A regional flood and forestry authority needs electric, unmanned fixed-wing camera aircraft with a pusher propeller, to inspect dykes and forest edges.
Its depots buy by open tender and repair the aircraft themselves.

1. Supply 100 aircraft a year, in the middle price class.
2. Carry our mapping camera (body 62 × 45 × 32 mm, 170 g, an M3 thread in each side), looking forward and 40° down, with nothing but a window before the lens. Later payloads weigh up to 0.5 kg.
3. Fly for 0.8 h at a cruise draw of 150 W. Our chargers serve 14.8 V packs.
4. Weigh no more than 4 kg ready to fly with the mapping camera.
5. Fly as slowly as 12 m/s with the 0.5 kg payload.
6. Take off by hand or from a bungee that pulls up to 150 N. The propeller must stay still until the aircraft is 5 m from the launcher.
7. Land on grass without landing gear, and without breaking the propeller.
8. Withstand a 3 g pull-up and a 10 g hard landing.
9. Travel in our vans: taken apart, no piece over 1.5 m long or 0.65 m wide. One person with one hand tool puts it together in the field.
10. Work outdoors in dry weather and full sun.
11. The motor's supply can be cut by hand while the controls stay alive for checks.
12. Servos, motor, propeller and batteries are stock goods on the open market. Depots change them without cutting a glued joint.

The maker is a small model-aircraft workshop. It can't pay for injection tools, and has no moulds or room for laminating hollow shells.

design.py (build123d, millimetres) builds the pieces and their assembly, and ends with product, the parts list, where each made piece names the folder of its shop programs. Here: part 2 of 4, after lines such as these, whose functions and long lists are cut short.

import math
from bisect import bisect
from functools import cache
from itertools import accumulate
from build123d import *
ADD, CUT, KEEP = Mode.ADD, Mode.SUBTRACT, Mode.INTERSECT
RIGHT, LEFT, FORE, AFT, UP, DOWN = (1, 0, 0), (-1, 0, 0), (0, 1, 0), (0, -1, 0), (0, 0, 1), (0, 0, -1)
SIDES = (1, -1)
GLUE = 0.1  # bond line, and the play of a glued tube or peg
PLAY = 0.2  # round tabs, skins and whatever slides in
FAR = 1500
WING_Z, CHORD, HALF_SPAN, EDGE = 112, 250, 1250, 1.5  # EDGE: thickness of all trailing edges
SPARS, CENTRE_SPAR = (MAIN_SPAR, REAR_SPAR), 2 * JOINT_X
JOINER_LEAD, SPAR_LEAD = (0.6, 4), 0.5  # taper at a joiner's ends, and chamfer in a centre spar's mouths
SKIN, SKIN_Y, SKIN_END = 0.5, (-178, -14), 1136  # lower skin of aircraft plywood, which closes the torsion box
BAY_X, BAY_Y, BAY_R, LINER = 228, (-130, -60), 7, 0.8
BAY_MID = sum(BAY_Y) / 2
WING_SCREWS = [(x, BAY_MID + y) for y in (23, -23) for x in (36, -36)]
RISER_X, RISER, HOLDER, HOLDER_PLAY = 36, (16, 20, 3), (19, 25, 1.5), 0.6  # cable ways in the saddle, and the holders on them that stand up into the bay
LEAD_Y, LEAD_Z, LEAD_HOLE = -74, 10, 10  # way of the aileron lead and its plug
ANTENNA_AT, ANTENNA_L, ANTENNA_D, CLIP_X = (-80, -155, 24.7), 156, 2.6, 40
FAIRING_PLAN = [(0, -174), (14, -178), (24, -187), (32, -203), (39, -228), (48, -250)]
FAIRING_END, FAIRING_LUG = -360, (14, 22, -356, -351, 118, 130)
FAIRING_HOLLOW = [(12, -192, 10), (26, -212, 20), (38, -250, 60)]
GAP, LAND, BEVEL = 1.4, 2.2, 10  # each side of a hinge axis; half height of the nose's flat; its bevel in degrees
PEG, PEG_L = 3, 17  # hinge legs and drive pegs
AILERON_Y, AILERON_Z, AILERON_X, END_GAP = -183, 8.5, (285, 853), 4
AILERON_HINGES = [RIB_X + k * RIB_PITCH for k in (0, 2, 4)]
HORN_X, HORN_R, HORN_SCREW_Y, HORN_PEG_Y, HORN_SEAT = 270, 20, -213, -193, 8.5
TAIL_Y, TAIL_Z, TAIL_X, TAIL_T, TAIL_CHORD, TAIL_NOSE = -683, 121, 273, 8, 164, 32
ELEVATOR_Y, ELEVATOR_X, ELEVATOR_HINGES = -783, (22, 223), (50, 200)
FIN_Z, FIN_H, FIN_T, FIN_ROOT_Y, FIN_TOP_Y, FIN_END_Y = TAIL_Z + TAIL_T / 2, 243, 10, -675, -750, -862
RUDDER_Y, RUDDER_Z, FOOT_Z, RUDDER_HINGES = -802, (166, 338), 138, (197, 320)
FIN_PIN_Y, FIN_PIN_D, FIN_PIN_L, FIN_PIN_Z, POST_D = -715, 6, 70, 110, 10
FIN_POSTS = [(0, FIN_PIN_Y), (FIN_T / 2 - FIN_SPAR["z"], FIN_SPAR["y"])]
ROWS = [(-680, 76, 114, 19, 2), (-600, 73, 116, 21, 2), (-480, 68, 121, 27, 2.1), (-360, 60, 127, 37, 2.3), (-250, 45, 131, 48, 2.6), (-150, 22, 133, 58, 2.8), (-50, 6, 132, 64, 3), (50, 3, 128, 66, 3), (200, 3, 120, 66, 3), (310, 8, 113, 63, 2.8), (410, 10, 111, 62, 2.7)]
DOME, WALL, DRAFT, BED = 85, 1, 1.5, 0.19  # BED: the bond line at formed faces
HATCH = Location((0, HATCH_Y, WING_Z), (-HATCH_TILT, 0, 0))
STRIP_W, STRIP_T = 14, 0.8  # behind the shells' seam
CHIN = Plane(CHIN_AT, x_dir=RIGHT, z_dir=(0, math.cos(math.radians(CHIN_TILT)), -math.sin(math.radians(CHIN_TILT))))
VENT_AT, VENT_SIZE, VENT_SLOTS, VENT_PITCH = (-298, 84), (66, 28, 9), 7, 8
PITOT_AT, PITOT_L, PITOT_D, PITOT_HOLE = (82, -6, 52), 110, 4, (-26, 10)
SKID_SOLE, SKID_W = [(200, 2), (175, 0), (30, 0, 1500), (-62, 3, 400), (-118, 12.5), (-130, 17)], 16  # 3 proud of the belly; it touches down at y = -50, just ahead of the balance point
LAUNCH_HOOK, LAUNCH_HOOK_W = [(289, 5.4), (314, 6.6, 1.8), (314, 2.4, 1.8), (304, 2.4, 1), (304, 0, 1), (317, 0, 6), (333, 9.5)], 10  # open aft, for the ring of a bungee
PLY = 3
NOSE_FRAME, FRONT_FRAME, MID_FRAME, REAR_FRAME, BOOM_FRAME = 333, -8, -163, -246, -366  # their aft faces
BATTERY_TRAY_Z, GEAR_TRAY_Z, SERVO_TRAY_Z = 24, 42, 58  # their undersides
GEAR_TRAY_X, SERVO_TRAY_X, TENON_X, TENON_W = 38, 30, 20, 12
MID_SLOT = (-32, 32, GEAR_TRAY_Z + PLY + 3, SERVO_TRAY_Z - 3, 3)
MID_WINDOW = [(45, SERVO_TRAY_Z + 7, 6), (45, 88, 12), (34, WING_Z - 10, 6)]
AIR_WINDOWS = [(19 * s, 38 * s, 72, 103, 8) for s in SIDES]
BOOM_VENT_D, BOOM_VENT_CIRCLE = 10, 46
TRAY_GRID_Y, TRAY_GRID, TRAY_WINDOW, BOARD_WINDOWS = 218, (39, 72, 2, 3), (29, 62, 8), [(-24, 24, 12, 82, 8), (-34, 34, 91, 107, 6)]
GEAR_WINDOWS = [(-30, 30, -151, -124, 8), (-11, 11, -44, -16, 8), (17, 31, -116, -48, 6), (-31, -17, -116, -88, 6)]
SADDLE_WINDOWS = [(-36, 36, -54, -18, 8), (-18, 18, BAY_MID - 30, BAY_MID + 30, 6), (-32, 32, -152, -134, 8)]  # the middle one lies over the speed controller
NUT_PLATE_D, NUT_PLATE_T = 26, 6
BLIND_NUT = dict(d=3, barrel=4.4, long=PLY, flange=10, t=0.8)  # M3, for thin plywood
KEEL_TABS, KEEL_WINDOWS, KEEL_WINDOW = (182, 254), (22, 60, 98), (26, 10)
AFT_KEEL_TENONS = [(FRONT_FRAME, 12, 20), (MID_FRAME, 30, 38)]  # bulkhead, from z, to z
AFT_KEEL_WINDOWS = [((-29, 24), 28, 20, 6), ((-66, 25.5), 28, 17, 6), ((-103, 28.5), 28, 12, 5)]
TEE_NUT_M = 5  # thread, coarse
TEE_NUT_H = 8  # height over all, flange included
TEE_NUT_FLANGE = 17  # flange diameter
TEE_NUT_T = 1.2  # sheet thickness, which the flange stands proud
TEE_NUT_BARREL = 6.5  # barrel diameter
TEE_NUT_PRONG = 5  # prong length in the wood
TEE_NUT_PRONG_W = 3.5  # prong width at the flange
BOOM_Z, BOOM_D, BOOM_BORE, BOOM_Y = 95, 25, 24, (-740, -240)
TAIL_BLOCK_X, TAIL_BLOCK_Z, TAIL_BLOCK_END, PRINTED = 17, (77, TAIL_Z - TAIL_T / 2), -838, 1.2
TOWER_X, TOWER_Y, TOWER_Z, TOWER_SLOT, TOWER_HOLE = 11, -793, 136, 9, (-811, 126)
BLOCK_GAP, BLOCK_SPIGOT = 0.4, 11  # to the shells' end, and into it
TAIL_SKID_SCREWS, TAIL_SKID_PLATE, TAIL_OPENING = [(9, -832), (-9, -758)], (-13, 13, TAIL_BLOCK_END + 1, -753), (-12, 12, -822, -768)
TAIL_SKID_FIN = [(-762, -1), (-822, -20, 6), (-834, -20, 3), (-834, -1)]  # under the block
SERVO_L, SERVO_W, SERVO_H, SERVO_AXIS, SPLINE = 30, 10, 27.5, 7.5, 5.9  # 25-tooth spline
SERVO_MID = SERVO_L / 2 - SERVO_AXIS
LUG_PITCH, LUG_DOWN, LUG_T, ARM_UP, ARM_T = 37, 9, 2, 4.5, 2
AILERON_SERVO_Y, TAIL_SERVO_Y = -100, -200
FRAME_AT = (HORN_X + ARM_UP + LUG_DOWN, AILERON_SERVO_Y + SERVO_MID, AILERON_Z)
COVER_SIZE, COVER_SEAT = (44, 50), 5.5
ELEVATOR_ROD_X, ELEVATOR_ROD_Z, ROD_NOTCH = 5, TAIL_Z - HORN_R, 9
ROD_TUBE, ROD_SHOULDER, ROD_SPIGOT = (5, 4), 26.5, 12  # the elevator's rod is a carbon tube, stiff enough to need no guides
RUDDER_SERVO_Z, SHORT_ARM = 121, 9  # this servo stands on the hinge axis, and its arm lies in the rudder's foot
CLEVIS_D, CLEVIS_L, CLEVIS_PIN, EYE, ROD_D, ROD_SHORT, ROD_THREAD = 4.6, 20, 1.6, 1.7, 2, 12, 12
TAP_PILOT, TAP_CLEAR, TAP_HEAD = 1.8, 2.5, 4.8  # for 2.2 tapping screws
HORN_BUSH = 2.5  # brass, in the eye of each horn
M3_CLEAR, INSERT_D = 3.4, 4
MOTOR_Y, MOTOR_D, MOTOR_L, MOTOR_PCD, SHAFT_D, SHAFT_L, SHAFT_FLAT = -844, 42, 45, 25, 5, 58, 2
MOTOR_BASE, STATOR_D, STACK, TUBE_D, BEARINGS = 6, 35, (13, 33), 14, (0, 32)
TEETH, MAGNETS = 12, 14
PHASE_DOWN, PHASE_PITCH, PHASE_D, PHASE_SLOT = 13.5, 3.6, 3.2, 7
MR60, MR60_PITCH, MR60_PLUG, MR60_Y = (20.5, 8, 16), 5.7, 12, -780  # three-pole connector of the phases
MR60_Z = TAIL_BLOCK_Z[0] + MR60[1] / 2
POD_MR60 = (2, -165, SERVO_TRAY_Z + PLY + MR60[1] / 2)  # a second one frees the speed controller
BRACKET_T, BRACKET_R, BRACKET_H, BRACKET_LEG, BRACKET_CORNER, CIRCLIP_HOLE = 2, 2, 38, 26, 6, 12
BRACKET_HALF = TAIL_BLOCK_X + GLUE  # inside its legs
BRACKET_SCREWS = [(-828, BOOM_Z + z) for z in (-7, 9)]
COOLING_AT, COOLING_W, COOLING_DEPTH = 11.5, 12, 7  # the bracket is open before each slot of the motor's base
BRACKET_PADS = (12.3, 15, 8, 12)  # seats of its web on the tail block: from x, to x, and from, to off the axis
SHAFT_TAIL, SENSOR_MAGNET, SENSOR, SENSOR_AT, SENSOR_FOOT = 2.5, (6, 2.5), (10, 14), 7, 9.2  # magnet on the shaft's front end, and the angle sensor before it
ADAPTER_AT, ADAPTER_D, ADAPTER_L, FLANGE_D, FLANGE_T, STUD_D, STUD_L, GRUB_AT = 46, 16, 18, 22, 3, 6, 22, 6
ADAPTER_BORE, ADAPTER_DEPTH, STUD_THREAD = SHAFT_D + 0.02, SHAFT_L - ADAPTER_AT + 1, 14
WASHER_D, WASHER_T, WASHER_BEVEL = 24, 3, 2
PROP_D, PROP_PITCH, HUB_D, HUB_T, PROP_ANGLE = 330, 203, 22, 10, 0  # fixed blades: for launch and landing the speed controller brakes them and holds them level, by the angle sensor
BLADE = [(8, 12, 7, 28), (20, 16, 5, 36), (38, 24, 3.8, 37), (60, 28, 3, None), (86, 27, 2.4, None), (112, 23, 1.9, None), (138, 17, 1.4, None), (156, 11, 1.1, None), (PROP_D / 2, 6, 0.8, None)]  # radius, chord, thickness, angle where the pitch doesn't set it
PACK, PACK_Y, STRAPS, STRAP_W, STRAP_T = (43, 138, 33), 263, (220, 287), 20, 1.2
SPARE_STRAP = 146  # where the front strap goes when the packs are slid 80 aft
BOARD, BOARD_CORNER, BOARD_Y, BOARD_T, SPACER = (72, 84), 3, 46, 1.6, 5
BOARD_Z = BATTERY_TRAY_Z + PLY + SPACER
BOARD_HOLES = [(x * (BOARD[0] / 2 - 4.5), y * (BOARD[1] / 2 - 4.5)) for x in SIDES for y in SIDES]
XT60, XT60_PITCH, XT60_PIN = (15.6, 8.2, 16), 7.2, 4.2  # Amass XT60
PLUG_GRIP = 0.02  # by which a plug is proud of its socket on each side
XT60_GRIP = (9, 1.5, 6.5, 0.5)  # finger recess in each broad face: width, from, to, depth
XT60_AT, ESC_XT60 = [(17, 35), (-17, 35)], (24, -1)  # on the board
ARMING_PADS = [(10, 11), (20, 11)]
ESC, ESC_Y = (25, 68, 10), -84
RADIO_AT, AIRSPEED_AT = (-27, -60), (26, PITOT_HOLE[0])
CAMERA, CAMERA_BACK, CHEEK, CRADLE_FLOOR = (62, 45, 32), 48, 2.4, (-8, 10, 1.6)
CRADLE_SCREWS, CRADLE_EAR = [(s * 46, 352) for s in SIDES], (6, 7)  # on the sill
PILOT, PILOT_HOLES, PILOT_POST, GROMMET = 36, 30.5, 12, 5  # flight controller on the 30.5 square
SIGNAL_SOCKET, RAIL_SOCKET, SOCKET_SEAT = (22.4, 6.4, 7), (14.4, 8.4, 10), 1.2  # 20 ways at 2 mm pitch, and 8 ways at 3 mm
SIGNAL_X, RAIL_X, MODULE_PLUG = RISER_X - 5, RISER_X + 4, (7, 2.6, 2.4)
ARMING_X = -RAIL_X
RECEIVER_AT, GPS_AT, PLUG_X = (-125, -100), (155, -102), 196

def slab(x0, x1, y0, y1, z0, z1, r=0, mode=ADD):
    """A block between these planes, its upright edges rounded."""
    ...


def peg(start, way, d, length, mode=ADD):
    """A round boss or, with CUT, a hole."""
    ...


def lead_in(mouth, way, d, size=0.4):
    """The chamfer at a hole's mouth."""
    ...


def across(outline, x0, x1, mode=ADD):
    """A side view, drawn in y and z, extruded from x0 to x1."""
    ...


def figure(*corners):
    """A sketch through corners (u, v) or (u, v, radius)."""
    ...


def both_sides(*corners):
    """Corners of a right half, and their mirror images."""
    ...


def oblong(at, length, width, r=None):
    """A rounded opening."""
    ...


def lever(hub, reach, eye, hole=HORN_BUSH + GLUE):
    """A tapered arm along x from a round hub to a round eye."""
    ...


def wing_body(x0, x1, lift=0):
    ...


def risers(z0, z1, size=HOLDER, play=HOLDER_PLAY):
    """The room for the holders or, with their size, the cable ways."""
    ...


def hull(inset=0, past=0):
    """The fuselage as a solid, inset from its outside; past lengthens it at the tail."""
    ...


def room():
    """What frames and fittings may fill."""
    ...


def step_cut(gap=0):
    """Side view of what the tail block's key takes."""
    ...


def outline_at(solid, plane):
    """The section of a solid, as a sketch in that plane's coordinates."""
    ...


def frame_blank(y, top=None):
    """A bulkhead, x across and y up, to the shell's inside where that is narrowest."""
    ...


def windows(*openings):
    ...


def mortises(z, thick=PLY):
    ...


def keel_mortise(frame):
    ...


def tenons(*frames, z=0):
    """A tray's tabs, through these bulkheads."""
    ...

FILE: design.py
def make_mid_bulkhead():
    with BuildPart() as frame:
        frame_blank(MID_FRAME, WING_Z)
        extrude(figure(*both_sides(*MID_WINDOW)), amount=PLY, mode=CUT)
        windows(MID_SLOT)
        keel_mortise(MID_FRAME)
        extrude(oblong((POD_MR60[0], POD_MR60[2] + 1), MR60[0], MR60[1], 3), amount=PLY, mode=CUT)  # phase leads
        for z in (GEAR_TRAY_Z, SERVO_TRAY_Z, WING_Z - PLY):
            mortises(z)
    return frame.part


def make_rear_bulkhead():
    with BuildPart() as frame:
        frame_blank(REAR_FRAME, WING_Z)
        peg((0, BOOM_Z, 0), UP, BOOM_D + PLAY, PLY, CUT)
        windows(*AIR_WINDOWS)
        slab(-STRIP_W / 2 - GLUE, STRIP_W / 2 + GLUE, 0, frame.part.bounding_box().min.Y + STRIP_T + 2 * PLAY, 0, PLY, mode=CUT)  # for the seam strip
        mortises(SERVO_TRAY_Z)
    return frame.part


def make_boom_bulkhead():
    with BuildPart() as frame:
        frame_blank(BOOM_FRAME)
        peg((0, BOOM_Z, 0), UP, BOOM_D + PLAY, PLY, CUT)
        with Locations((0, BOOM_Z - 1)):
            with PolarLocations(BOOM_VENT_CIRCLE / 2, 4):
                Hole(BOOM_VENT_D / 2)
    return frame.part


def make_battery_tray():
    with BuildPart() as tray:
        slab(-PACK[0], PACK[0], FRONT_FRAME + PLY, NOSE_FRAME, 0, PLY)
        tenons(FRONT_FRAME, NOSE_FRAME)
        with BuildSketch():
            with Locations((0, TRAY_GRID_Y)):
                with GridLocations(*TRAY_GRID):
                    RectangleRounded(*TRAY_WINDOW)
        extrude(amount=PLY, mode=CUT)
        windows(*BOARD_WINDOWS)
        with Locations(*[(x, BOARD_Y + y) for x, y in BOARD_HOLES]):
            Hole((BLIND_NUT["barrel"] + GLUE) / 2)
        for y in KEEL_TABS:
            slab(-PLY / 2 - GLUE, PLY / 2 + GLUE, y - TENON_W / 2 - GLUE, y + TENON_W / 2 + GLUE, 0, PLY, mode=CUT)
    return tray.part


def make_keel():
    """Backs the shells' seam, and carries the packs' weight down to the belly skid; x forward, y up."""
    top = BATTERY_TRAY_Z
    with BuildPart() as keel:
        extrude(outline_at(room(), Plane.YZ.offset(PLY / 2)), amount=PLY, dir=UP)
        slab(FRONT_FRAME + PLY + GLUE, NOSE_FRAME - GLUE, 0, top, 0, PLY, mode=KEEP)
        for y in KEEL_TABS:
            slab(y - TENON_W / 2, y + TENON_W / 2, top, top + PLY - 2 * PLAY, 0, PLY)
        for y in (SPARE_STRAP, *STRAPS):
            slab(y - STRAP_W / 2 - 3, y + STRAP_W / 2 + 3, top - 3, top + 3, 0, PLY, 2, CUT)
        for y in KEEL_WINDOWS:
            extrude(oblong((y, top - KEEL_WINDOW[1]), *KEEL_WINDOW), amount=PLY, mode=CUT)
    return keel.part


def make_aft_keel():
    """Backs the seam over the skid where it touches down, and takes the landing to the equipment tray and two bulkheads."""
    with BuildPart() as keel:
        extrude(outline_at(room(), Plane.YZ.offset(PLY / 2)), amount=PLY, dir=UP)
        slab(MID_FRAME + PLY, FRONT_FRAME, 0, GEAR_TRAY_Z, 0, PLY, mode=KEEP)
        for y, z0, z1 in AFT_KEEL_TENONS:
            slab(y, y + PLY, z0, z1, 0, PLY)
        for window in AFT_KEEL_WINDOWS:
            extrude(oblong(*window), amount=PLY, mode=CUT)
    return keel.part


def make_gear_tray():
    with BuildPart() as tray:
        slab(-GEAR_TRAY_X, GEAR_TRAY_X, MID_FRAME + PLY, FRONT_FRAME, 0, PLY)
        tenons(MID_FRAME, FRONT_FRAME)
        windows(*GEAR_WINDOWS)
    return tray.part


def make_saddle():
    with BuildPart() as saddle:
        extrude(outline_at(room(), Plane.XY.offset(WING_Z)), amount=PLY, dir=UP)
        slab(-100, 100, MID_FRAME + PLY, FRONT_FRAME, 0, PLY, mode=KEEP)
        tenons(MID_FRAME, FRONT_FRAME)
        risers(0, PLY, RISER, 0)
        windows(*SADDLE_WINDOWS)
        with Locations(*WING_SCREWS):
            Hole((TEE_NUT_BARREL + PLAY) / 2)
    return saddle.part


def riser_holder(side, high, *sockets):
    """Keyed in the saddle's cable way; the wing is lowered over it. Each socket: its x, and its length and width"""
    x, (width, length, r) = side * RISER_X, HOLDER
    with BuildPart() as holder:
        slab(x - width / 2, x + width / 2, -length / 2, length / 2, 0, high, r)
        chamfer(holder.edges().group_by(Axis.Z)[-1], 0.4)
        slab(x - RISER[0] / 2 + GLUE, x + RISER[0] / 2 - GLUE, GLUE - RISER[1] / 2, RISER[1] / 2 - GLUE, PLAY - PLY, 0, RISER[2])
        for at, (long, wide, *_) in sockets:
            slab(at - wide / 2 - GLUE, at + wide / 2 + GLUE, -long / 2 - GLUE, long / 2 + GLUE, SOCKET_SEAT, high, mode=CUT)
            slab(at - wide / 2 + 1.4, at + wide / 2 - 1.4, -min(long / 2 - 1.4, 8), min(long / 2 - 1.4, 8), -PLY, high, 1, CUT)  # for its leads
    return holder.part


def make_arming_holder():
    return riser_holder(-1, 11, (ARMING_X, XT60))


def make_socket_holder():
    return riser_holder(1, 7, (SIGNAL_X, SIGNAL_SOCKET), (RAIL_X, RAIL_SOCKET))


def make_nut_plate():
    with BuildPart() as plate:
        peg((0, 0, 0), UP, NUT_PLATE_D, NUT_PLATE_T)
        Hole((TEE_NUT_BARREL + GLUE) / 2)
        with BuildSketch():  # slots key the prongs, which would split so small a plate
            with PolarLocations(0, 4):
                with Locations((TEE_NUT_FLANGE / 4, TEE_NUT_T / 2)):
                    Rectangle(TEE_NUT_FLANGE / 2, TEE_NUT_T + PLAY)
        extrude(amount=NUT_PLATE_T, mode=CUT)
    return plate.part


def make_fairing():
    rear = FAIRING_END + 2 * PLAY
    with BuildSketch() as plan:
        with BuildLine():
            nose = Spline(*FAIRING_PLAN[::-1], *[(-x, y) for x, y in FAIRING_PLAN[1:]])
            Polyline(nose @ 1, (-60, rear), (60, rear), nose @ 0)
        make_face()
    with BuildPart() as fairing:
        add(hull())
        across(figure((0, WING_Z + GLUE), (rear, WING_Z + GLUE, 7), (rear, 150), (0, 150)), -100, 100, KEEP)
        extrude(plan.sketch, amount=200, dir=UP, mode=KEEP)
        slab(*FAIRING_LUG, 2)
        with BuildPart(mode=CUT):  # hollow
            add(hull(WALL, 1))
            extrude(figure(*both_sides(*FAIRING_HOLLOW, (29, rear + 4, 6))), amount=200, mode=KEEP)
        add(wing_body(-100, 100).moved(Pos(0, 0, WING_Z)), mode=CUT)
        slab(-100, 100, -CHORD + 0.01, 0, WING_Z - 1, WING_Z + 1, mode=CUT)
    return fairing.part


def make_vent():
    length, width, r = VENT_SIZE
    with BuildPart() as vent:
        add(hull(-0.8))
        across(oblong(VENT_AT, length - 3 * PLAY, width - 3 * PLAY, r), -100, 0, KEEP)
        with BuildPart():  # flange behind the shell
            add(room())
            across(oblong(VENT_AT, length + 6, width + 5, r + 2), -100, 0, KEEP)
        add(hull(2.6), mode=CUT)
        for k in range(VENT_SLOTS):
            across(oblong((VENT_AT[0] + VENT_PITCH * (k - VENT_SLOTS // 2), VENT_AT[1]), 3, width - 10, 1.4), -100, 0, CUT)
    return vent.part


def belly_fitting(sole, width):
    """Its side view is sole, closed by the belly; its ends are rounded in plan."""
    first, last = sole[0][0], sole[-1][0]
    with BuildPart() as fitting:
        across(figure(*sole, (last, 25), (first, 25)), -width, width)
        slab(-width / 2, width / 2, first, last, 0, 25, 0.4 * width, KEEP)
        add(hull(-BED), mode=CUT)
    return fitting.part


def make_belly_skid():
    return belly_fitting(SKID_SOLE, SKID_W)


def make_launch_hook():  # under the keel
    return belly_fitting(LAUNCH_HOOK, LAUNCH_HOOK_W)


def make_pitot_mount():  # a hollow pylon, which covers the probe's tubes and their hole
    x, y, z = PITOT_AT
    rear, high = PITOT_HOLE[0] - 9, PITOT_HOLE[1] + 2
    with BuildPart() as mount:
        extrude(Plane.XY.offset(z) * figure((55, rear), (x + 4, rear, 16), (x + 4, y + 4), (55, y + 14)), amount=high / 2, both=True)
        peg((x, y + 1, z), FORE, PITOT_D + 4.6, 28)
        extrude(Plane.XY.offset(z) * figure((50, rear + 1), (x + 3, rear + 1, 15), (x + 3, y), (50, y + 9)), amount=high / 2 - 1, both=True, mode=CUT)
        peg((x, y - 1, z), FORE, PITOT_D + GLUE, 40, CUT)
        slab(x - 1.6, x + 1.6, y - 1, y + 40, z - 3.1, z + 3.1, mode=CUT)  # lets the ports pass
        add(hull(-BED), mode=CUT)
    return mount.part


def make_camera_mount():
    """A cradle that lifts out with the camera; its floor sets the aim. It is drawn on the seam"""
    view = HATCH.inverse() * CAMERA_PLACE
    spot = lambda down, ahead: tuple((view * Pos(0, down, ahead)).position)[1:]
    half, low, (back, front, thick), (y, z) = CAMERA[0] / 2, CAMERA[1] / 2, CRADLE_FLOOR, spot(0, 0)
    with BuildPart() as mount:
        across(figure(spot(low, back), spot(low + thick, back), spot(low + thick, front), spot(low, front)), -half, half)
        for s, (x, along) in zip(SIDES, CRADLE_SCREWS):
            rear, fore = along - CRADLE_EAR[1], along + CRADLE_EAR[1]
            across(figure((rear, CHEEK), (rear, -10), spot(low + thick, back), spot(low + thick, front), (y + 7, z - 2, 4), (y + 3, z + 7, 4), (fore, CHEEK)), *sorted((s * half, s * (half + CHEEK))))
            extrude(figure((s * half, rear), (x + s * CRADLE_EAR[0], rear, 4), (x + s * CRADLE_EAR[0], fore, 4), (s * half, fore)), amount=CHEEK, dir=UP)
            peg((x, along, 0), UP, M3_CLEAR, CHEEK, CUT)
        peg((-half - CHEEK, y, z), RIGHT, M3_CLEAR, 2 * (half + CHEEK), CUT)
    return mount.part


def tail_lugs():
    return [TAIL_SERVO_Y + SERVO_MID + s * LUG_PITCH / 2 for s in SIDES]


def rudder_lugs():
    return [(RUDDER_Y - SERVO_MID + s * LUG_PITCH / 2, RUDDER_SERVO_Z - LUG_DOWN) for s in SIDES]


def make_servo_mount():
    floor = SERVO_TRAY_Z + PLY
    lying_x, lying_z = ELEVATOR_ROD_X + ARM_UP + LUG_DOWN, ELEVATOR_ROD_Z - HORN_R - LUG_T / 2
    with BuildPart() as mount:
        slab(-SERVO_TRAY_X, SERVO_TRAY_X, REAR_FRAME + PLY, MID_FRAME, SERVO_TRAY_Z, floor)
        tenons(REAR_FRAME, MID_FRAME, z=SERVO_TRAY_Z)
        slab(-23, 23, REAR_FRAME + 8, tail_lugs()[1] - 8, SERVO_TRAY_Z, floor, 5, CUT)
        slab(-23, 23, tail_lugs()[1] + 7, tail_lugs()[0] - 7, SERVO_TRAY_Z, floor, 5, CUT)
        for s in SIDES:
            slab(s * (SERVO_TRAY_X - 2), s * SERVO_TRAY_X, REAR_FRAME + PLY, MID_FRAME, SERVO_TRAY_Z - 5, floor)  # ribs
        for y in tail_lugs():
            slab(lying_x - 4, lying_x + 4, y - 3.2, y + 3.2, floor, lying_z, 2)  # the elevator servo lies on these
            peg((lying_x, y, lying_z), DOWN, TAP_PILOT, 9, CUT)
        stop = BOOM_Y[1]  # of the boom tube's end
        across(figure((REAR_FRAME + PLY + 1, floor), (stop + 4, floor), (stop + 3, BOOM_Z + 3), (stop, BOOM_Z + 3), (stop, BOOM_Z - 15)), -BOOM_D / 2 - 1.5, 2 - BOOM_D / 2)
    return mount.part


def make_tail_block():
    (low, top), half, front, bore = TAIL_BLOCK_Z, TAIL_BLOCK_X, ROWS[0][0] - BLOCK_GAP, 2 * (ROWS[0][3] - WALL - 0.4)
    section = lambda wall: Plane.XZ * figure(*both_sides((half - wall, top - wall, 2.5 - wall), (half - wall, low + wall, 6 - wall)))
    with BuildPart() as block:
        extrude(section(0).moved(Pos(0, front)), amount=front - TAIL_BLOCK_END, dir=AFT)
        extrude(section(PRINTED).moved(Pos(0, front - PRINTED)), amount=FAR, dir=AFT, mode=CUT)
        with BuildPart():  # spigot in the shells' end, and the key that fills their step
            peg((0, front - PRINTED, BOOM_Z), FORE, 2 * ROWS[0][3], BLOCK_SPIGOT + PRINTED)
            across(step_cut(GLUE), -half, half, KEEP)
            peg((0, front - PRINTED, BOOM_Z), FORE, bore, BLOCK_SPIGOT + PRINTED)
            peg((0, front, BOOM_Z), FORE, bore - 2 * PRINTED, BLOCK_SPIGOT, CUT)
        peg((0, front, BOOM_Z), AFT, BOOM_D + 2 * PRINTED, front - BOOM_Y[0] + 1.5)  # sleeve of the boom tube
        slab(-half + 0.5, half - 0.5, BOOM_Y[0], front, BOOM_Z - PRINTED / 2, BOOM_Z + PRINTED / 2)
        slab(-PRINTED / 2, PRINTED / 2, BOOM_Y[0], front, low + 0.5, top - 0.5)
        for x, y in FIN_POSTS:
            peg((x, y, FIN_PIN_Z - 1.5), UP, POST_D, FIN_Z - FIN_PIN_Z + 1.5 - PLAY)
            peg((x, y, FIN_PIN_Z), UP, FIN_PIN_D + GLUE, 20, CUT)
            lead_in((x, y, FIN_Z - PLAY), DOWN, FIN_PIN_D + GLUE)
        peg((0, BOOM_Y[0], BOOM_Z), FORE, BOOM_D + GLUE, 100, CUT)
        peg((0, BOOM_Y[0], BOOM_Z), AFT, BOOM_BORE - 0.6, 3, CUT)
        peg((ELEVATOR_ROD_X, BOOM_Y[0], ELEVATOR_ROD_Z), AFT, ROD_NOTCH, 3, CUT)  # notch in the tube's stop, where the elevator's rod rises with its horn
        lead_in((0, front, BOOM_Z), AFT, BOOM_D + GLUE)
        slab(-TOWER_X, TOWER_X, TAIL_BLOCK_END - 5, TOWER_Y, top - PRINTED, TOWER_Z, 3)  # tower under the rudder
        slab(PRINTED - TOWER_X, TOWER_X - PRINTED, TAIL_BLOCK_END - 5 + PRINTED, TOWER_Y - PRINTED, top - 2, TOWER_Z - PRINTED, 2, CUT)
        slab(-TOWER_SLOT / 2, TOWER_SLOT / 2, TAIL_BLOCK_END, RUDDER_Y, top, TOWER_Z, 3, CUT)  # the rudder's foot comes in by this slot, and warm air leaves
        peg((0, RUDDER_Y, top), UP, 12.4, TOWER_Z - top, CUT)
        peg((0, *TOWER_HOLE), LEFT, 4, TOWER_X, CUT)
        for y, z in rudder_lugs():  # posts of the rudder servo, and the driver's way to its screws
            peg((-LUG_T / 2, y, z), LEFT, 6.4, half - LUG_T / 2 - 0.5)
            peg((-LUG_T / 2, y, z), LEFT, TAP_PILOT, 10, CUT)
            peg((0, y, z), RIGHT, 5, half, CUT)
        slab(ELEVATOR_ROD_X - 2, ELEVATOR_ROD_X + 2, ELEVATOR_Y - 8, ELEVATOR_Y + 8, top - 3, top, 1, CUT)  # elevator horn
        peg((0, ELEVATOR_Y, ELEVATOR_ROD_Z), RIGHT, 6, 20, CUT)  # to reach its clevis pin
        slab(*TAIL_OPENING, low - 1, low + 4, 4, CUT)  # above the skid; the servo goes in by it
        slab(-3, 3, rudder_lugs()[1][0] - 4, TAIL_OPENING[2] + 2, low - 1, low + 4, 2, CUT)
        slab(-6, 6, RUDDER_Y + SERVO_AXIS - SERVO_L - 1, TAIL_OPENING[2] + 2, low - 1, low + 4, 1, CUT)
        for x, y in TAIL_SKID_SCREWS:
            peg((x, y, low + 0.5), UP, 5.6, 8.5)
            peg((x, y, low), UP, TAP_PILOT, 9, CUT)
        inner, outer, near, far = BRACKET_PADS
        for s in SIDES:
            for (y, z), way in zip(BRACKET_SCREWS, (-1, 1)):
                peg((s * (half - 0.5), y, z), (-s, 0, 0), 8, 5)
                z0, z1 = sorted((BOOM_Z + way * near, BOOM_Z + way * far))
                slab(s * inner, s * (half - 0.5), TAIL_BLOCK_END, y, z0, z1)
                slab(s * inner, s * outer, MOTOR_Y + BRACKET_T, TAIL_BLOCK_END, z0, z1)
                peg((s * half, y, z), (-s, 0, 0), INSERT_D, 5.5, CUT)
    return block.part


def make_tail_skid():
    low = TAIL_BLOCK_Z[0]
    with BuildPart() as skid:
        slab(*TAIL_SKID_PLATE, low - 2, low, 4)
        across(figure(*TAIL_SKID_FIN).moved(Pos(0, low)), -PRINTED, PRINTED)
        for x, y in TAIL_SKID_SCREWS:
            peg((x, y, low), DOWN, TAP_CLEAR, 2, CUT)
    return skid.part


def make_horn_bush():
    with BuildPart() as bush:
        peg((0, 0, 0), UP, HORN_BUSH, ARM_T)
        Hole(EYE / 2)
    return bush.part


ROD_LENGTHS = {"aileron": AILERON_SERVO_Y - AILERON_Y, "elevator": TAIL_SERVO_Y - ELEVATOR_Y}  # pin to pin


def make_aileron_pushrod():
    """Threaded M2 at both ends"""
    with BuildPart() as rod:
        peg((0, -ROD_SHORT, 0), AFT, ROD_D, ROD_LENGTHS["aileron"] - 2 * ROD_SHORT)
    return rod.part


# ---- Propeller drive: z aft from the motor's face, y up ----


def motor_holes():
    return [(MOTOR_PCD / 2 * math.cos(math.radians(a)), MOTOR_PCD / 2 * math.sin(math.radians(a))) for a in range(45, 360, 90)]


def phase_slot(width=PHASE_SLOT):
    """Open at the bracket's lower edge, so that the leads drop in with their plug on."""
    return figure(*both_sides((PHASE_PITCH + width / 2, -BRACKET_H), (PHASE_PITCH + width / 2, width / 2 - PHASE_DOWN, width / 2)))


def cooling_notch():
    return oblong((0, COOLING_AT + COOLING_W / 2), COOLING_W, COOLING_W, 3)


def make_motor_bracket():
    inner, outer = BRACKET_HALF, BRACKET_HALF + BRACKET_T
    with BuildPart() as bracket:
        profile = figure(*both_sides((outer, 0, BRACKET_R + BRACKET_T), (outer, -BRACKET_LEG), (inner, -BRACKET_LEG), (inner, -BRACKET_T, BRACKET_R)))
        extrude(Plane.XZ * profile, amount=BRACKET_H / 2, both=True)
        fillet(bracket.edges().filter_by(Axis.X).group_by(Axis.Z)[0], BRACKET_CORNER)
        with Locations(*motor_holes()):
            Hole(M3_CLEAR / 2, BRACKET_T)
        Hole(CIRCLIP_HOLE / 2, BRACKET_T)  # clears the shaft's circlip
        for opening in (phase_slot(), cooling_notch()):
            extrude(opening, amount=-BRACKET_T, dir=UP, mode=CUT)
        for s in SIDES:  # cooling windows, round the bends
            with BuildPart(mode=CUT):
                slab(s * COOLING_AT, s * (outer + 5), -COOLING_W / 2, COOLING_W / 2, -COOLING_DEPTH, 5, 3)
                across(oblong((0, 0), COOLING_W, 2 * COOLING_DEPTH, 3), *sorted((0, s * (outer + 1))), KEEP)
        for y, z in BRACKET_SCREWS:
            peg((-outer, z - BOOM_Z, MOTOR_Y - y), RIGHT, M3_CLEAR + PLAY, 2 * outer, CUT)
    return bracket.part


def make_lead_bush():  # keeps the phase leads off the bracket's cut edge, and carries the angle sensor
    back, foot = -SENSOR_AT - BOARD_T, -SENSOR_FOOT
    with BuildPart() as bush:
        extrude(Plane.XY.offset(-PLAY) * phase_slot(PHASE_SLOT - PLAY), amount=BRACKET_T - PLAY, dir=DOWN)
        extrude(Plane.XY.offset(-BRACKET_T) * phase_slot(PHASE_SLOT + 1.2), amount=1, dir=DOWN)
        slab(-SENSOR[0] / 2, SENSOR[0] / 2, foot - 2, foot, back, -BRACKET_T)
        slab(-SENSOR[0] / 2, SENSOR[0] / 2, foot - 2, foot + 4, back - PRINTED, back)
        extrude(phase_slot(PHASE_D + 1.2), amount=20, dir=DOWN, mode=CUT)
        slab(-20, 20, -BRACKET_H, -BRACKET_H / 2, -20, 0, mode=CUT)
    return bush.part


def make_prop_adapter():
    with BuildPart() as adapter:
        neck = ADAPTER_L - FLANGE_T
        revolve(Plane.XZ * figure((0, 0), (ADAPTER_D / 2 - 0.5, 0), (ADAPTER_D / 2, 0.5), (ADAPTER_D / 2, neck - 2), (FLANGE_D / 2, neck), (FLANGE_D / 2, ADAPTER_L), (STUD_D / 2, ADAPTER_L), (STUD_D / 2, ADAPTER_L + STUD_L - 0.7), (STUD_D / 2 - 0.7, ADAPTER_L + STUD_L), (0, ADAPTER_L + STUD_L)), Axis.Z)  # stud M6
        peg((0, 0, 0), UP, ADAPTER_BORE, ADAPTER_DEPTH, CUT)
        lead_in((0, 0, 0), UP, ADAPTER_BORE)
        peg((0, ADAPTER_D, GRUB_AT), AFT, 3, 2 * ADAPTER_D, CUT)  # M3, for two set screws
    return adapter.part


def make_prop_washer():
    with BuildPart() as washer:
        peg((0, 0, 0), UP, WASHER_D, WASHER_T)
        chamfer(washer.edges().group_by(Axis.Z)[-1], WASHER_BEVEL)
        Hole((STUD_D + PLAY) / 2)
    return washer.part


def make_power_board():
    with BuildPart() as board:
        slab(-BOARD[0] / 2, BOARD[0] / 2, -BOARD[1] / 2, BOARD[1] / 2, 0, BOARD_T, BOARD_CORNER)
        with Locations(*BOARD_HOLES):
            Hole(1.6)
        with Locations(*[(x + s * XT60_PITCH / 2, y) for x, y in (*XT60_AT, ESC_XT60) for s in SIDES]):
            Hole(4.5 / 2)
        with Locations(*ARMING_PADS):
            Hole(3.75 / 2)
    return board.part

# ---- Bought parts ----


def make_propeller():
    """Two blades, left-handed as a pusher's are; z is aft."""
    sections = []
    for r, chord, t, angle in BLADE:
        angle = math.radians(angle) if angle else math.atan(PROP_PITCH / (2 * math.pi * r))
        plane = Plane((r, 0, HUB_T / 2), x_dir=(0, math.cos(angle), -math.sin(angle)), z_dir=LEFT)
        spots = [(-0.55, 0), (-0.2, 0.42), (0.15, 0.6), (0.38, 0.35), (0.45, 0), (0.3, -0.35), (-0.1, -0.35), (-0.55, -0.12)]
        curve = Edge.make_spline([plane.from_local_coords((u * chord, v * t)) for u, v in spots], parameters=list(range(len(spots))))
        sections.append(Wire([curve, Edge.make_line(curve.end_point(), curve.start_point())]))
    with BuildPart() as propeller:
        with PolarLocations(0, 2):
            add(Solid.make_loft(sections))
        for z0, z1 in ((-10, 0), (HUB_T, 20)):
            peg((0, 0, z0), UP, WASHER_D + 3, z1 - z0, CUT)
        peg((0, 0, 0), UP, HUB_D, HUB_T)
        Hole((STUD_D + 0.05) / 2)
    return propeller.part


def make_motor_base():
    with BuildPart() as base:
        peg((0, 0, 0), UP, MOTOR_D, MOTOR_BASE)
        chamfer(base.edges().group_by(Axis.Z)[0], 1.5)
        peg((0, 0, 0), UP, TUBE_D, BEARINGS[1] + 5)
        Hole(4.5)
        for z in BEARINGS:
            peg((0, 0, z), UP, 11, 5, CUT)
        with Locations(*motor_holes()):
            Hole(1.5)
        for k in (0, 1, 2):
            extrude(oblong((0, PHASE_DOWN + 1), 12, 6).rotate(Axis.Z, 90 * k - 90), amount=MOTOR_BASE, mode=CUT)  # cooling
        extrude(oblong((0, -PHASE_DOWN), 12, 5), amount=MOTOR_BASE, mode=CUT)  # phase leads
    return base.part


def make_motor_stator():
    with BuildPart() as stator:
        with BuildSketch(Plane.XY.offset(STACK[0])):
            Circle(STATOR_D / 2)
            Circle(STATOR_D / 2 - 1.2, mode=CUT)
            with PolarLocations(STATOR_D / 2, TEETH, 180 / TEETH):
                Rectangle(4, 2, mode=CUT)
            with PolarLocations(12.5, TEETH):
                Rectangle(8.6, 2.6)
            Circle(9.5)
            Circle(TUBE_D / 2, mode=CUT)
        extrude(amount=STACK[1] - STACK[0])
    return stator.part


def make_motor_winding():
    with BuildPart() as coils:
        with BuildPart(mode=Mode.PRIVATE) as coil:
            across(oblong((0, sum(STACK) / 2), 5, STACK[1] - STACK[0] + 7, 2.4), 10, 15.8)
            slab(9, 17, -1.3, 1.3, *STACK, mode=CUT)
        with PolarLocations(0, TEETH):
            add(coil.part)
        peg((0, 0, STACK[0] - 4.5), UP, 27, 1.8)  # links between the coils
        peg((0, 0, STACK[0] - 4.5), UP, 22, 1.8, CUT)
    return coils.part


def make_motor_bell():
    r = MOTOR_D / 2
    with BuildPart() as bell:
        revolve(Plane.XZ * figure((r - 1.2, MOTOR_BASE + 0.8), (r, MOTOR_BASE + 0.8), (r, MOTOR_L - 4), (r - 4, MOTOR_L), (SHAFT_D / 2, MOTOR_L), (SHAFT_D / 2, BEARINGS[1] + 5.1), (3.4, BEARINGS[1] + 5.1), (6, MOTOR_L - 3), (r - 5, MOTOR_L - 3), (r - 1.2, MOTOR_L - 7)), Axis.Z)
        with Locations((0, 0, MOTOR_L)):
            with PolarLocations(12.5, 6):
                Hole(4, 7)
    return bell.part


def make_motor_magnet():
    with BuildPart() as magnet:
        peg((0, 0, STACK[0]), UP, MOTOR_D - 2.4, STACK[1] - STACK[0])
        peg((0, 0, STACK[0]), UP, STATOR_D + 0.7, STACK[1] - STACK[0], CUT)
        slab(0, MOTOR_D, -3.2, 3.2, *STACK, mode=KEEP)
    return magnet.part


def make_motor_shaft():
    with BuildPart() as shaft:
        peg((0, 0, -SHAFT_TAIL), UP, SHAFT_D, SHAFT_L + SHAFT_TAIL)
        chamfer(shaft.edges().filter_by(GeomType.CIRCLE), 0.4)
        peg((0, 0, -0.8), UP, 8, 0.7)  # circlip
        slab(-3, 3, SHAFT_FLAT, 3, ADAPTER_AT + 2, SHAFT_L, mode=CUT)
    return shaft.part


def ring(d, bore, length):
    with BuildPart() as part:
        peg((0, 0, 0), UP, d, length)
        peg((0, 0, 0), UP, bore, length, CUT)
    return part.part


def make_centre_spar(spar):
    with BuildPart() as tube:
        add(ring(spar["d"], spar["bore"], CENTRE_SPAR))
        for z, way in ((0, UP), (CENTRE_SPAR, DOWN)):
            lead_in((0, 0, z), way, spar["bore"], SPAR_LEAD)
    return tube.part


def make_joiner(spar):
    """Ground to size, with a lead at each end."""
    r, bore, length, (drop, run) = spar["joiner_d"] / 2, spar["bore"] / 2 - 1, spar["joiner"], JOINER_LEAD
    with BuildPart() as joiner:
        revolve(Plane.XZ * figure((bore, 0), (r - drop, 0), (r, run), (r, length - run), (r - drop, length), (bore, length)), Axis.Z)
    return joiner.part


def make_rod_end():
    """Glued into the carbon rod; about the clevis's pin, with the rod going aft."""
    with BuildPart() as end:
        peg((0, -ROD_SHORT, 0), AFT, ROD_D, ROD_SHOULDER - ROD_SHORT)
        peg((0, -ROD_SHOULDER, 0), FORE, ROD_TUBE[0], 2)
        peg((0, -ROD_SHOULDER, 0), AFT, ROD_TUBE[1] - GLUE, ROD_SPIGOT)
        chamfer(end.edges().group_by(Axis.Y)[0], 0.4)
    return end.part


def make_sensor_magnet():
    with BuildPart() as magnet:
        peg((0, 0, -SHAFT_TAIL), DOWN, *SENSOR_MAGNET)
    return magnet.part


def module_socket(place):
    """The recess that takes a module's plug, which comes along the place's z."""
    with Locations(place):
        Box(*MODULE_PLUG, align=(Align.CENTER, Align.CENTER, Align.MAX), mode=CUT)


def make_module_plug():
    length, width, deep = MODULE_PLUG
    with BuildPart() as plug:
        slab(-length / 2, length / 2, -width / 2 - PLUG_GRIP, width / 2 + PLUG_GRIP, -deep, 0)
        slab(-length / 2 - 0.4, length / 2 + 0.4, -width / 2 - 0.4, width / 2 + 0.4, 0, deep, 0.4)
    return plug.part


def make_angle_sensor():
    (width, length), back = SENSOR, -SENSOR_AT - BOARD_T
    with BuildPart() as sensor:
        slab(-width / 2, width / 2, -SENSOR_FOOT, length - SENSOR_FOOT, back, -SENSOR_AT)
        slab(-2, 2, -2, 2, -SENSOR_AT, 1 - SENSOR_AT)  # chip
        slab(-1, width / 2, -4.3, 4.3, back - 4, back)
        module_socket(SOCKETS["Angle sensor"][0])
    return sensor.part


def make_servo_case():
    """Slim digital wing servo; z is its output's axis."""
    with BuildPart() as case:
        slab(SERVO_AXIS - SERVO_L, SERVO_AXIS, -SERVO_W / 2, SERVO_W / 2, -SERVO_H, 0, 0.8)
        extrude(Plane.XZ * oblong((-SERVO_MID, -LUG_DOWN), LUG_PITCH + 6, 6), amount=LUG_T / 2, both=True)
        for s in SIDES:
            peg((s * LUG_PITCH / 2 - SERVO_MID, -LUG_T, -LUG_DOWN), FORE, 2.4, 2 * LUG_T, CUT)
        peg((0, 0, 0), DOWN, SPLINE + 0.1, 4, CUT)
    return case.part


def make_servo_output():
    with BuildPart() as output:
        peg((0, 0, -3.9), UP, SPLINE, 7.9)
        with Locations((0, 0, 2.5)):
            with PolarLocations(SPLINE / 2, 25):
                Box(0.5, 0.3, 3, mode=CUT)
    return output.part


def servo_arm(reach, screwed=True):
    with BuildPart() as arm:
        extrude(Plane.XY.offset(ARM_UP) * lever(8.6, reach, 4.6, EYE), amount=ARM_T / 2, both=True)
        peg((0, 0, 0.5), UP, 8.6, 4)
        peg((0, 0, 0), UP, SPLINE, 4, CUT)
        if screwed:
            peg((0, 0, ARM_UP + ARM_T / 2), UP, 4.4, 1)
    return arm.part


def make_clevis():
    """The pin lies along x, the rod goes aft."""
    with BuildPart() as clevis:
        peg((0, 2.5, 0), AFT, CLEVIS_D, CLEVIS_L + 2.5)
        fillet(clevis.edges().group_by(Axis.Y)[-1], 1.2)
        slab(-ARM_T / 2 - 0.1, ARM_T / 2 + 0.1, -7, 3, -3, 3, mode=CUT)
        peg((-3, 0, 0), RIGHT, CLEVIS_PIN - 0.02, 6, CUT)
        peg((0, -CLEVIS_L, 0), FORE, ROD_D, 10, CUT)
    return clevis.part


def make_clevis_pin():
    with BuildPart() as pin:
        peg((-2.1, 0, 0), RIGHT, CLEVIS_PIN, 4.2)
        chamfer(pin.edges().filter_by(GeomType.CIRCLE), 0.2)
    return pin.part


def hinge_leg(way):
    """One half of a pinned hinge, whose leg is glued into a drilled hole; the pin lies along x."""
    peg((0, -way * 1.2, 0), (0, way, 0), PEG, 1.2 + GAP + PEG_L - 0.5)
    across(figure((-1.2 * way, -1.2, 1.19), (-1.2 * way, 1.2, 1.19), (GAP * way, 1.2), (GAP * way, 2), (30 * way, 2), (30 * way, -2), (GAP * way, -2), (GAP * way, -1.2)), -2, 2, KEEP)


def make_hinge_fork():
    with BuildPart() as fork:
        hinge_leg(1)
        slab(-0.55, 0.55, -2, GAP, -2, 2, mode=CUT)
        peg((-1, 0, 0), RIGHT, 1, 2)
    return fork.part


def make_hinge_eye():
    with BuildPart() as eye:
        hinge_leg(-1)
        for s in SIDES:
            slab(s * 0.5, s * 2, -GAP, 2, -2, 2, mode=CUT)
        peg((-1, 0, 0), RIGHT, 1.06, 2, CUT)
    return eye.part


def make_pack():
    with BuildPart() as pack:
        Box(*PACK, align=(Align.CENTER, Align.CENTER, Align.MIN))
        fillet(pack.edges(), 2)
    return pack.part


def make_strap():
    """Round both packs and the tray."""
    with BuildPart() as strap:
        size = (2 * PACK[0], PACK[2] + PLY)
        extrude(Plane.XZ * oblong((0, size[1] / 2), size[0] + 2 * STRAP_T, size[1] + 2 * STRAP_T, STRAP_T), amount=STRAP_W / 2, both=True)
        slab(-size[0] / 2, size[0] / 2, -STRAP_W, STRAP_W, 0, size[1], mode=CUT)
    return strap.part


def xt60_outline(gap=0):
    x, y = XT60[0] / 2 - gap, XT60[1] / 2 - gap
    return figure((x, y), (2.6 - x, y), (-x, y - 2.6), (-x, 2.6 - y), (2.6 - x, -y), (x, -y))


def make_xt60_socket():
    width, start, end, depth = XT60_GRIP
    with BuildPart() as socket:
        extrude(xt60_outline(), amount=XT60[2])
        extrude(Plane.XY.offset(XT60[2]) * xt60_outline(0.8), amount=-8, mode=CUT)
        for s in SIDES:
            peg((s * XT60_PITCH / 2, 0, 0), DOWN, XT60_PIN, 3.5)
            slab(-width / 2, width / 2, s * (XT60[1] / 2 - depth), s * XT60[1], start, end, mode=CUT)
    return socket.part


def make_xt60_plug():
    with BuildPart() as plug:
        extrude(xt60_outline(), amount=8)
        extrude(xt60_outline(0.8 - PLUG_GRIP), amount=-7.8)
    return plug.part


def make_arming_plug():
    with BuildPart() as plug:
        add(make_xt60_plug())
        extrude(Plane.XZ * oblong((0, 10), 13, 12, 4), amount=2.5, both=True)  # the bridge, as a grip
        peg((0, -3, 11.5), FORE, 4, 6, CUT)
    return plug.part


def mr60_outline(gap=0):
    x, y = MR60[0] / 2 - gap, MR60[1] / 2 - gap
    return figure((x, y), (-x, y, y - 1), (-x, -y, y - 1), (x, -y))


def make_phase_socket():
    with BuildPart() as socket:
        extrude(mr60_outline(), amount=MR60[2])
        extrude(Plane.XY.offset(MR60[2]) * mr60_outline(0.8), amount=-8, mode=CUT)
    return socket.part


def make_phase_plug():
    with BuildPart() as plug:
        extrude(mr60_outline(), amount=MR60_PLUG)
        extrude(mr60_outline(0.8 - PLUG_GRIP), amount=-7.8)
    return plug.part


def make_speed_controller():
    w, length, h = ESC
    with BuildPart() as esc:
        slab(-w / 2, w / 2, -length / 2, length / 2, 0, h - 3, 2)
        with Locations((0, -7, h - 1.5)):
            with GridLocations(3.6, 0, 7, 1):
                Box(1.4, 42, 3)  # heat sink
        for s in SIDES:
            peg((s * 5, length / 2 - 17, h - 3.5), FORE, 8, 16)  # capacitors
        for place in SOCKETS["Speed controller"]:
            module_socket(place)
    return esc.part


def make_flight_controller():
    with BuildPart() as pilot:
        slab(-PILOT / 2, PILOT / 2, -PILOT / 2, PILOT / 2, 0, BOARD_T, 3)
        with GridLocations(PILOT_HOLES, PILOT_HOLES, 2, 2):
            Hole(2)
        slab(-8, 4, -6, 6, BOARD_T, BOARD_T + 1.4)  # processor
        slab(-16, -11, -8, -3, BOARD_T, BOARD_T + 1)  # gyro
        slab(-16, -12, 2, 6, BOARD_T, BOARD_T + 1)  # barometer
        slab(-4.5, 4.5, -15.2, -12, BOARD_T, BOARD_T + 7, 1.5)  # upright USB-C socket
        slab(-4.2, 4.2, -14.9, -12.3, BOARD_T + 1, BOARD_T + 7, 1.2, CUT)
        slab(5, 17, -7, 7, BOARD_T, BOARD_T + 1.8)  # memory card, under a hinged lid
        slab(-11, 11, 11, PILOT / 2, BOARD_T, BOARD_T + 6)  # socket for the wing's leads
        slab(-10, 10, PILOT / 2 - 3, PILOT / 2, BOARD_T + 1, BOARD_T + 5, mode=CUT)
    return pilot.part


def make_signal_plug():
    with BuildPart() as plug:
        slab(-10, 10, -2 - PLUG_GRIP, 2 + PLUG_GRIP, -3, 0)
        slab(-10.5, 10.5, -2.5, 2.5, 0, 4, 0.6)
    return plug.part


def make_signal_socket():
    length, width, high = SIGNAL_SOCKET
    with BuildPart() as socket:
        slab(-length / 2, length / 2, -width / 2, width / 2, 0, high)
        slab(-10, 10, -2, 2, high - 3, high, mode=CUT)
    return socket.part


def make_rail_socket():
    length, width, high = RAIL_SOCKET
    with BuildPart() as socket:
        slab(-length / 2, length / 2, -width / 2, width / 2, 0, high)
        slab(1 - length / 2, length / 2 - 1, 1 - width / 2, width / 2 - 1, high - 6, high, mode=CUT)
    return socket.part


def make_rail_plug():
    length, width, _ = RAIL_SOCKET
    with BuildPart() as plug:
        slab(1 - length / 2, length / 2 - 1, 1 - width / 2 - PLUG_GRIP, width / 2 - 1 + PLUG_GRIP, -6, 0)
        slab(0.5 - length / 2, length / 2 - 0.5, 0.5 - width / 2, width / 2 - 0.5, 0, 7, 0.6)
    return plug.part


def make_grommet():
    with BuildPart() as grommet:
        peg((0, 0, 0), UP, 6, GROMMET)
        with BuildPart(mode=CUT):
            peg((0, 0, (GROMMET - BOARD_T) / 2), UP, 8, BOARD_T)
            peg((0, 0, 0), UP, 4, GROMMET, CUT)
        Hole(1.5)
    return grommet.part


def module(width, length, high):
    """A small board in its shrink sleeve or case, on its adhesive pad."""
    with BuildPart() as case:
        slab(-width / 2, width / 2, -length / 2, length / 2, 0, high, 2)
        chamfer(case.faces().sort_by(Axis.Z)[-1].edges(), 1)
    return case.part


def make_radio():
    with BuildPart() as radio:
        add(module(18, 40, 9))
        peg((0, -20, 5), AFT, 6, 8)
        peg((0, -20, 5), AFT, 4, 70)  # aerial
        module_socket(SOCKETS["Telemetry radio"][0])
    return radio.part


def make_airspeed_sensor():
    with BuildPart() as sensor:
        add(module(18, 20, 11))
        for s in SIDES:
            peg((9, 0, PITOT_AT[2] - GEAR_TRAY_Z - PLY + s * 1.6), RIGHT, 2, 4)
        module_socket(SOCKETS["Airspeed sensor"][0])
    return sensor.part


def make_pitot_probe():
    with BuildPart() as probe:
        peg((0, 0, 0), FORE, PITOT_D, PITOT_L)
        fillet(probe.edges().group_by(Axis.Y)[-1], 1.2)
        peg((0, PITOT_L, 0), AFT, 1.2, 20, CUT)
        slab(-1.5, 1.5, 0, 3, -3, 3)  # its two ports
    return probe.part


def make_camera():
    w, h, deep = CAMERA
    with BuildPart() as camera:
        slab(-w / 2, w / 2, -h / 2, h / 2, -deep / 2, deep / 2, 6)
        peg((0, 0, deep / 2), UP, 20, 8)
        peg((0, 0, deep / 2 + 8), UP, 24, 16)
        peg((0, 0, deep / 2 + 24), DOWN, 19, 2, CUT)
        for s in SIDES:
            peg((s * w / 2, 0, 0), (-s, 0, 0), 3, 6, CUT)
        module_socket(SOCKETS["Camera"][0])
    return camera.part


def make_antenna():
    with BuildPart() as antenna:
        peg((-ANTENNA_L / 2, 0, 0), RIGHT, ANTENNA_D, ANTENNA_L)
        extrude(figure(*both_sides((18, -1.8), (18, 1.8), (4, 3, 3), (2.5, 9))), amount=1.1, both=True)
    return antenna.part


def make_servo_socket():
    with BuildPart() as socket:
        slab(-9, 9, -5, 5, 0, 4.6, 0.5)
        slab(0, 9, -4, 4, 1, 3.6, mode=CUT)
    return socket.part


def make_servo_plug():
    with BuildPart() as plug:
        slab(0.2, 14, -4 - PLUG_GRIP, 4 + PLUG_GRIP, 1, 3.6)
    return plug.part


def make_tee_nut_nut():
    r = TEE_NUT_FLANGE / 2
    with BuildPart() as gap:  # where a prong was cut out of the flange
        with BuildSketch():
            Polygon((r - TEE_NUT_PRONG_W, 0), (r + 1.5, 0), (r, TEE_NUT_PRONG), align=None)
        extrude(amount=TEE_NUT_T)
    with BuildPart() as prong:  # bent down along the gap's edge
        with BuildSketch(Plane.XZ):
            Polygon((r - TEE_NUT_PRONG_W, TEE_NUT_T), (r - 0.3, TEE_NUT_T), (r - 0.3, 0), (r - 0.8, -TEE_NUT_PRONG), (r - TEE_NUT_PRONG_W, 0), align=None)
        extrude(amount=TEE_NUT_T)
    with BuildPart() as nut:
        Cylinder(r, TEE_NUT_T, align=(Align.CENTER, Align.CENTER, Align.MIN))
        with PolarLocations(0, 4):
            add(gap.part, mode=Mode.SUBTRACT)
            add(prong.part)
        with Locations((0, 0, TEE_NUT_T)):
            Cylinder(TEE_NUT_BARREL / 2, TEE_NUT_H, align=(Align.CENTER, Align.CENTER, Align.MAX))
        Cylinder(TEE_NUT_M / 2, 3 * TEE_NUT_H, mode=Mode.SUBTRACT)  # the thread, at its major diameter
    return nut.part


def blind_nut(d, barrel, long, flange, t):
    """Its flange lies under z = 0; prongs left off"""
    with BuildPart() as nut:
        peg((0, 0, 0), DOWN, flange, t)
        peg((0, 0, 0), UP, barrel, long)
        Hole(d / 2)
    return nut.part


def screw(d, length, head, high, crown, drive, point=0):
    """A screw with a hexagon socket, or, with a point, a cross recess."""
    tip = (0.2, -length, point) if point else (0.38 * d, -length, 0.12 * d)
    with BuildPart() as part:
        revolve(Plane.XZ * figure((0, -length), tip[:2], (d / 2, tip[2] - length), (d / 2, 0), (head / 2, 0), (head / 2, high, crown), (0, high)), Axis.Z)
        with BuildSketch(Plane.XY.offset(high)):
            if point:
                Rectangle(drive, drive / 4)
                Rectangle(drive / 4, drive)
            else:
                RegularPolygon(drive / 2, 6, major_radius=False)
        extrude(amount=-0.55 * high, mode=CUT)
    return part.part


def make_insert():
    with BuildPart() as insert:
        peg((0, 0, 0), DOWN, INSERT_D, 4)
        peg((0, 0, 0), DOWN, 3, 4, CUT)
    return insert.part


def make_set_screw():
    with BuildPart() as part:
        peg((0, 0, 0), DOWN, 3, 5)
        chamfer(part.edges().group_by(Axis.Z)[0], 0.36)
        with BuildSketch():
            RegularPolygon(0.75, 6, major_radius=False)
        extrude(amount=-2, mode=CUT)
    return part.part


def hexagon_nut(d, flats, high, collar=0):
    with BuildPart() as nut:
        with BuildSketch():
            RegularPolygon(flats / 2, 6, major_radius=False)
        extrude(amount=high)
        if collar:
            peg((0, 0, high), UP, 0.94 * flats, collar)
        Hole(d / 2)
    return nut.part


# ---- Places ----


def facing(at, way, x=None):
    """A place whose z points that way."""
    return Location(Plane(tuple(at), x_dir=x, z_dir=way))


def upright(y):
    return Pos(0, y + PLY, 0) * Rot(90, 0, 0)


WING, TAIL, FIN = Pos(0, 0, WING_Z), Pos(0, 0, TAIL_Z), Pos(0, 0, FIN_Z) * Rot(0, -90, 0)
MOTOR = Pos(0, MOTOR_Y, BOOM_Z) * Rot(90, 0, 0)
ROTOR = MOTOR * Rot(0, 0, PROP_ANGLE)
PROP_AT = ADAPTER_AT + ADAPTER_L
FLIPPED = Pos(0, 0, SKIN) * Rot(0, 180, 0)
CAMERA_PLACE = Location(CHIN) * Pos(0, 0, -CAMERA_BACK)
BOARD_PLACE = Pos(0, BOARD_Y, BOARD_Z)
PILOT_PLACE = WING * Pos(0, BAY_MID, PILOT_POST + (GROMMET - BOARD_T) / 2)
BAY_FLOOR, GEAR_FLOOR = WING_Z + PLY + LINER, GEAR_TRAY_Z + PLY
RISERS = WING * Pos(0, BAY_MID, 0)
ARMING, SIGNAL_PLACE, RAIL_PLACE = (RISERS * Pos(x, 0, SOCKET_SEAT) * Rot(0, 0, 90) for x in (ARMING_X, SIGNAL_X, RAIL_X))
XT60_PLACES = [BOARD_PLACE * Pos(x, y, BOARD_T) * Rot(0, 0, turn) for (x, y), turn in zip((*XT60_AT, ESC_XT60), (180, 0, 180))]
UNITS = {"Camera": CAMERA_PLACE, "Telemetry radio": Pos(*RADIO_AT, GEAR_FLOOR), "Airspeed sensor": Pos(*AIRSPEED_AT, GEAR_FLOOR), "Speed controller": Pos(0, ESC_Y, GEAR_FLOOR), "Angle sensor": MOTOR}
SOCKETS = {  # of each unit's leads, in its own coordinates
    "Camera": [facing((20, 10, -CAMERA[2] / 2), DOWN, RIGHT)],
    "Telemetry radio": [Pos(0, -14, 9)],
    "Airspeed sensor": [Pos(0, 0, 11)],
    "Speed controller": [facing((ESC[0] / 2, y, 3.5), RIGHT, FORE) for y in (-6, -22)],  # throttle, angle sensor
    "Angle sensor": [facing((SENSOR[0] / 2, 0, -SENSOR_AT - BOARD_T - 2), RIGHT, FORE)],
}
MODULE_PLUGS = [(name, UNITS[name] * place) for name, places in SOCKETS.items() for place in places]
SERVO_PLUGS = [
    *[Pos(s * PLUG_X, LEAD_Y, BAY_FLOOR) * Rot(0, 0, 90 - 90 * s) for s in SIDES],
    Pos(-21, tail_lugs()[1], SERVO_TRAY_Z + PLY) * Rot(0, 0, 90),
    Pos(0, MR60_Y - 9, TAIL_BLOCK_Z[0] + MR60[1]) * Rot(0, 0, -90),
]
MR60_PLACES = [facing(at, AFT, RIGHT) for at in ((0, MR60_Y, MR60_Z), POD_MR60)]
NUT_PLATES = [Pos(x, y, WING_Z - PLY - NUT_PLATE_T) for x, y in WING_SCREWS]
SERVO_FRAMES = [WING * Pos(s * FRAME_AT[0], *FRAME_AT[1:]) * Rot(0, 0, 90 - 90 * s) for s in SIDES]
HINGES = [
    *[WING * Pos(s * x, AILERON_Y, AILERON_Z) for s in SIDES for x in AILERON_HINGES],
    *[TAIL * Pos(s * x, ELEVATOR_Y, 0) for s in SIDES for x in ELEVATOR_HINGES],
    *[FIN * Pos(z - FIN_Z, RUDDER_Y, 0) for z in RUDDER_HINGES],
]

# Each control with a pushrod: the middle of its servo arm's hub, the way the servo's output points, the way the arm points, its reach, the pushrod
CONTROLS = {
    "right aileron": (Vector(HORN_X, AILERON_SERVO_Y, WING_Z + AILERON_Z), LEFT, DOWN, HORN_R, "aileron"),
    "left aileron": (Vector(-HORN_X, AILERON_SERVO_Y, WING_Z + AILERON_Z), RIGHT, DOWN, HORN_R, "aileron"),
    "elevator": (Vector(ELEVATOR_ROD_X, TAIL_SERVO_Y, ELEVATOR_ROD_Z - HORN_R), LEFT, UP, HORN_R, "elevator"),
}
SERVOS = [*[facing(hub - Vector(way) * ARM_UP, way, AFT) for hub, way, *_ in CONTROLS.values()], facing((0, RUDDER_Y, RUDDER_SERVO_Z), UP, FORE)]
ARMS = [facing(hub - Vector(way) * ARM_UP, way, arm) for hub, way, arm, *_ in CONTROLS.values()]
RODS = [Pos(hub + Vector(arm) * reach) for hub, _, arm, reach, _ in CONTROLS.values()]
CLEVISES = [place * end for place, (*_, rod) in zip(RODS, CONTROLS.values()) for end in (Pos(), Pos(0, -ROD_LENGTHS[rod], 0) * Rot(0, 0, 180))]
SMALL_SCREWS = [
    *[frame * facing((0, s * LUG_PITCH / 2, COVER_SEAT - AILERON_Z), DOWN) for frame in SERVO_FRAMES for s in SIDES],
    *[Pos(ELEVATOR_ROD_X + ARM_UP + LUG_DOWN, y, ELEVATOR_ROD_Z - HORN_R + LUG_T / 2) for y in tail_lugs()],
    *[facing((LUG_T / 2, y, z), RIGHT) for y, z in rudder_lugs()],
    *[facing((x, y, TAIL_BLOCK_Z[0] - 2), DOWN) for x, y in TAIL_SKID_SCREWS],
]
BRACKET_PLACES = [facing((s * TAIL_BLOCK_X, y, z), (s, 0, 0)) for s in SIDES for y, z in BRACKET_SCREWS]


def spar_places(spar, start):
    return [WING * facing((s * start, spar["y"], spar["z"]), (s, 0, 0)) for s in SIDES]


def lead(d, colour, *corners):
    """A cable along these corners, each rounded to three and a half diameters."""
    spots = [Vector(c) for c in corners]
    ways = [(b - a).normalized() for a, b in zip(spots, spots[1:])]
    through = [(spots[0], ways[0])]
    for spot, before, after in zip(spots[1:], ways, ways[1:]):
        half = math.radians(before.get_angle(after)) / 2
        r, middle = 3.5 * d, (before + after).normalized()
        through += [(spot - before * r * math.tan(half), before), (spot + (after - before).normalized() * r * (1 / math.cos(half) - 1), middle), (spot + after * r * math.tan(half), after)]
    through.append((spots[-1], ways[-1]))
    return {"d": d, "finish": colour, "through": [["frame", [round(v, 2) for v in at], [round(v, 4) for v in way]] for at, way in through]}
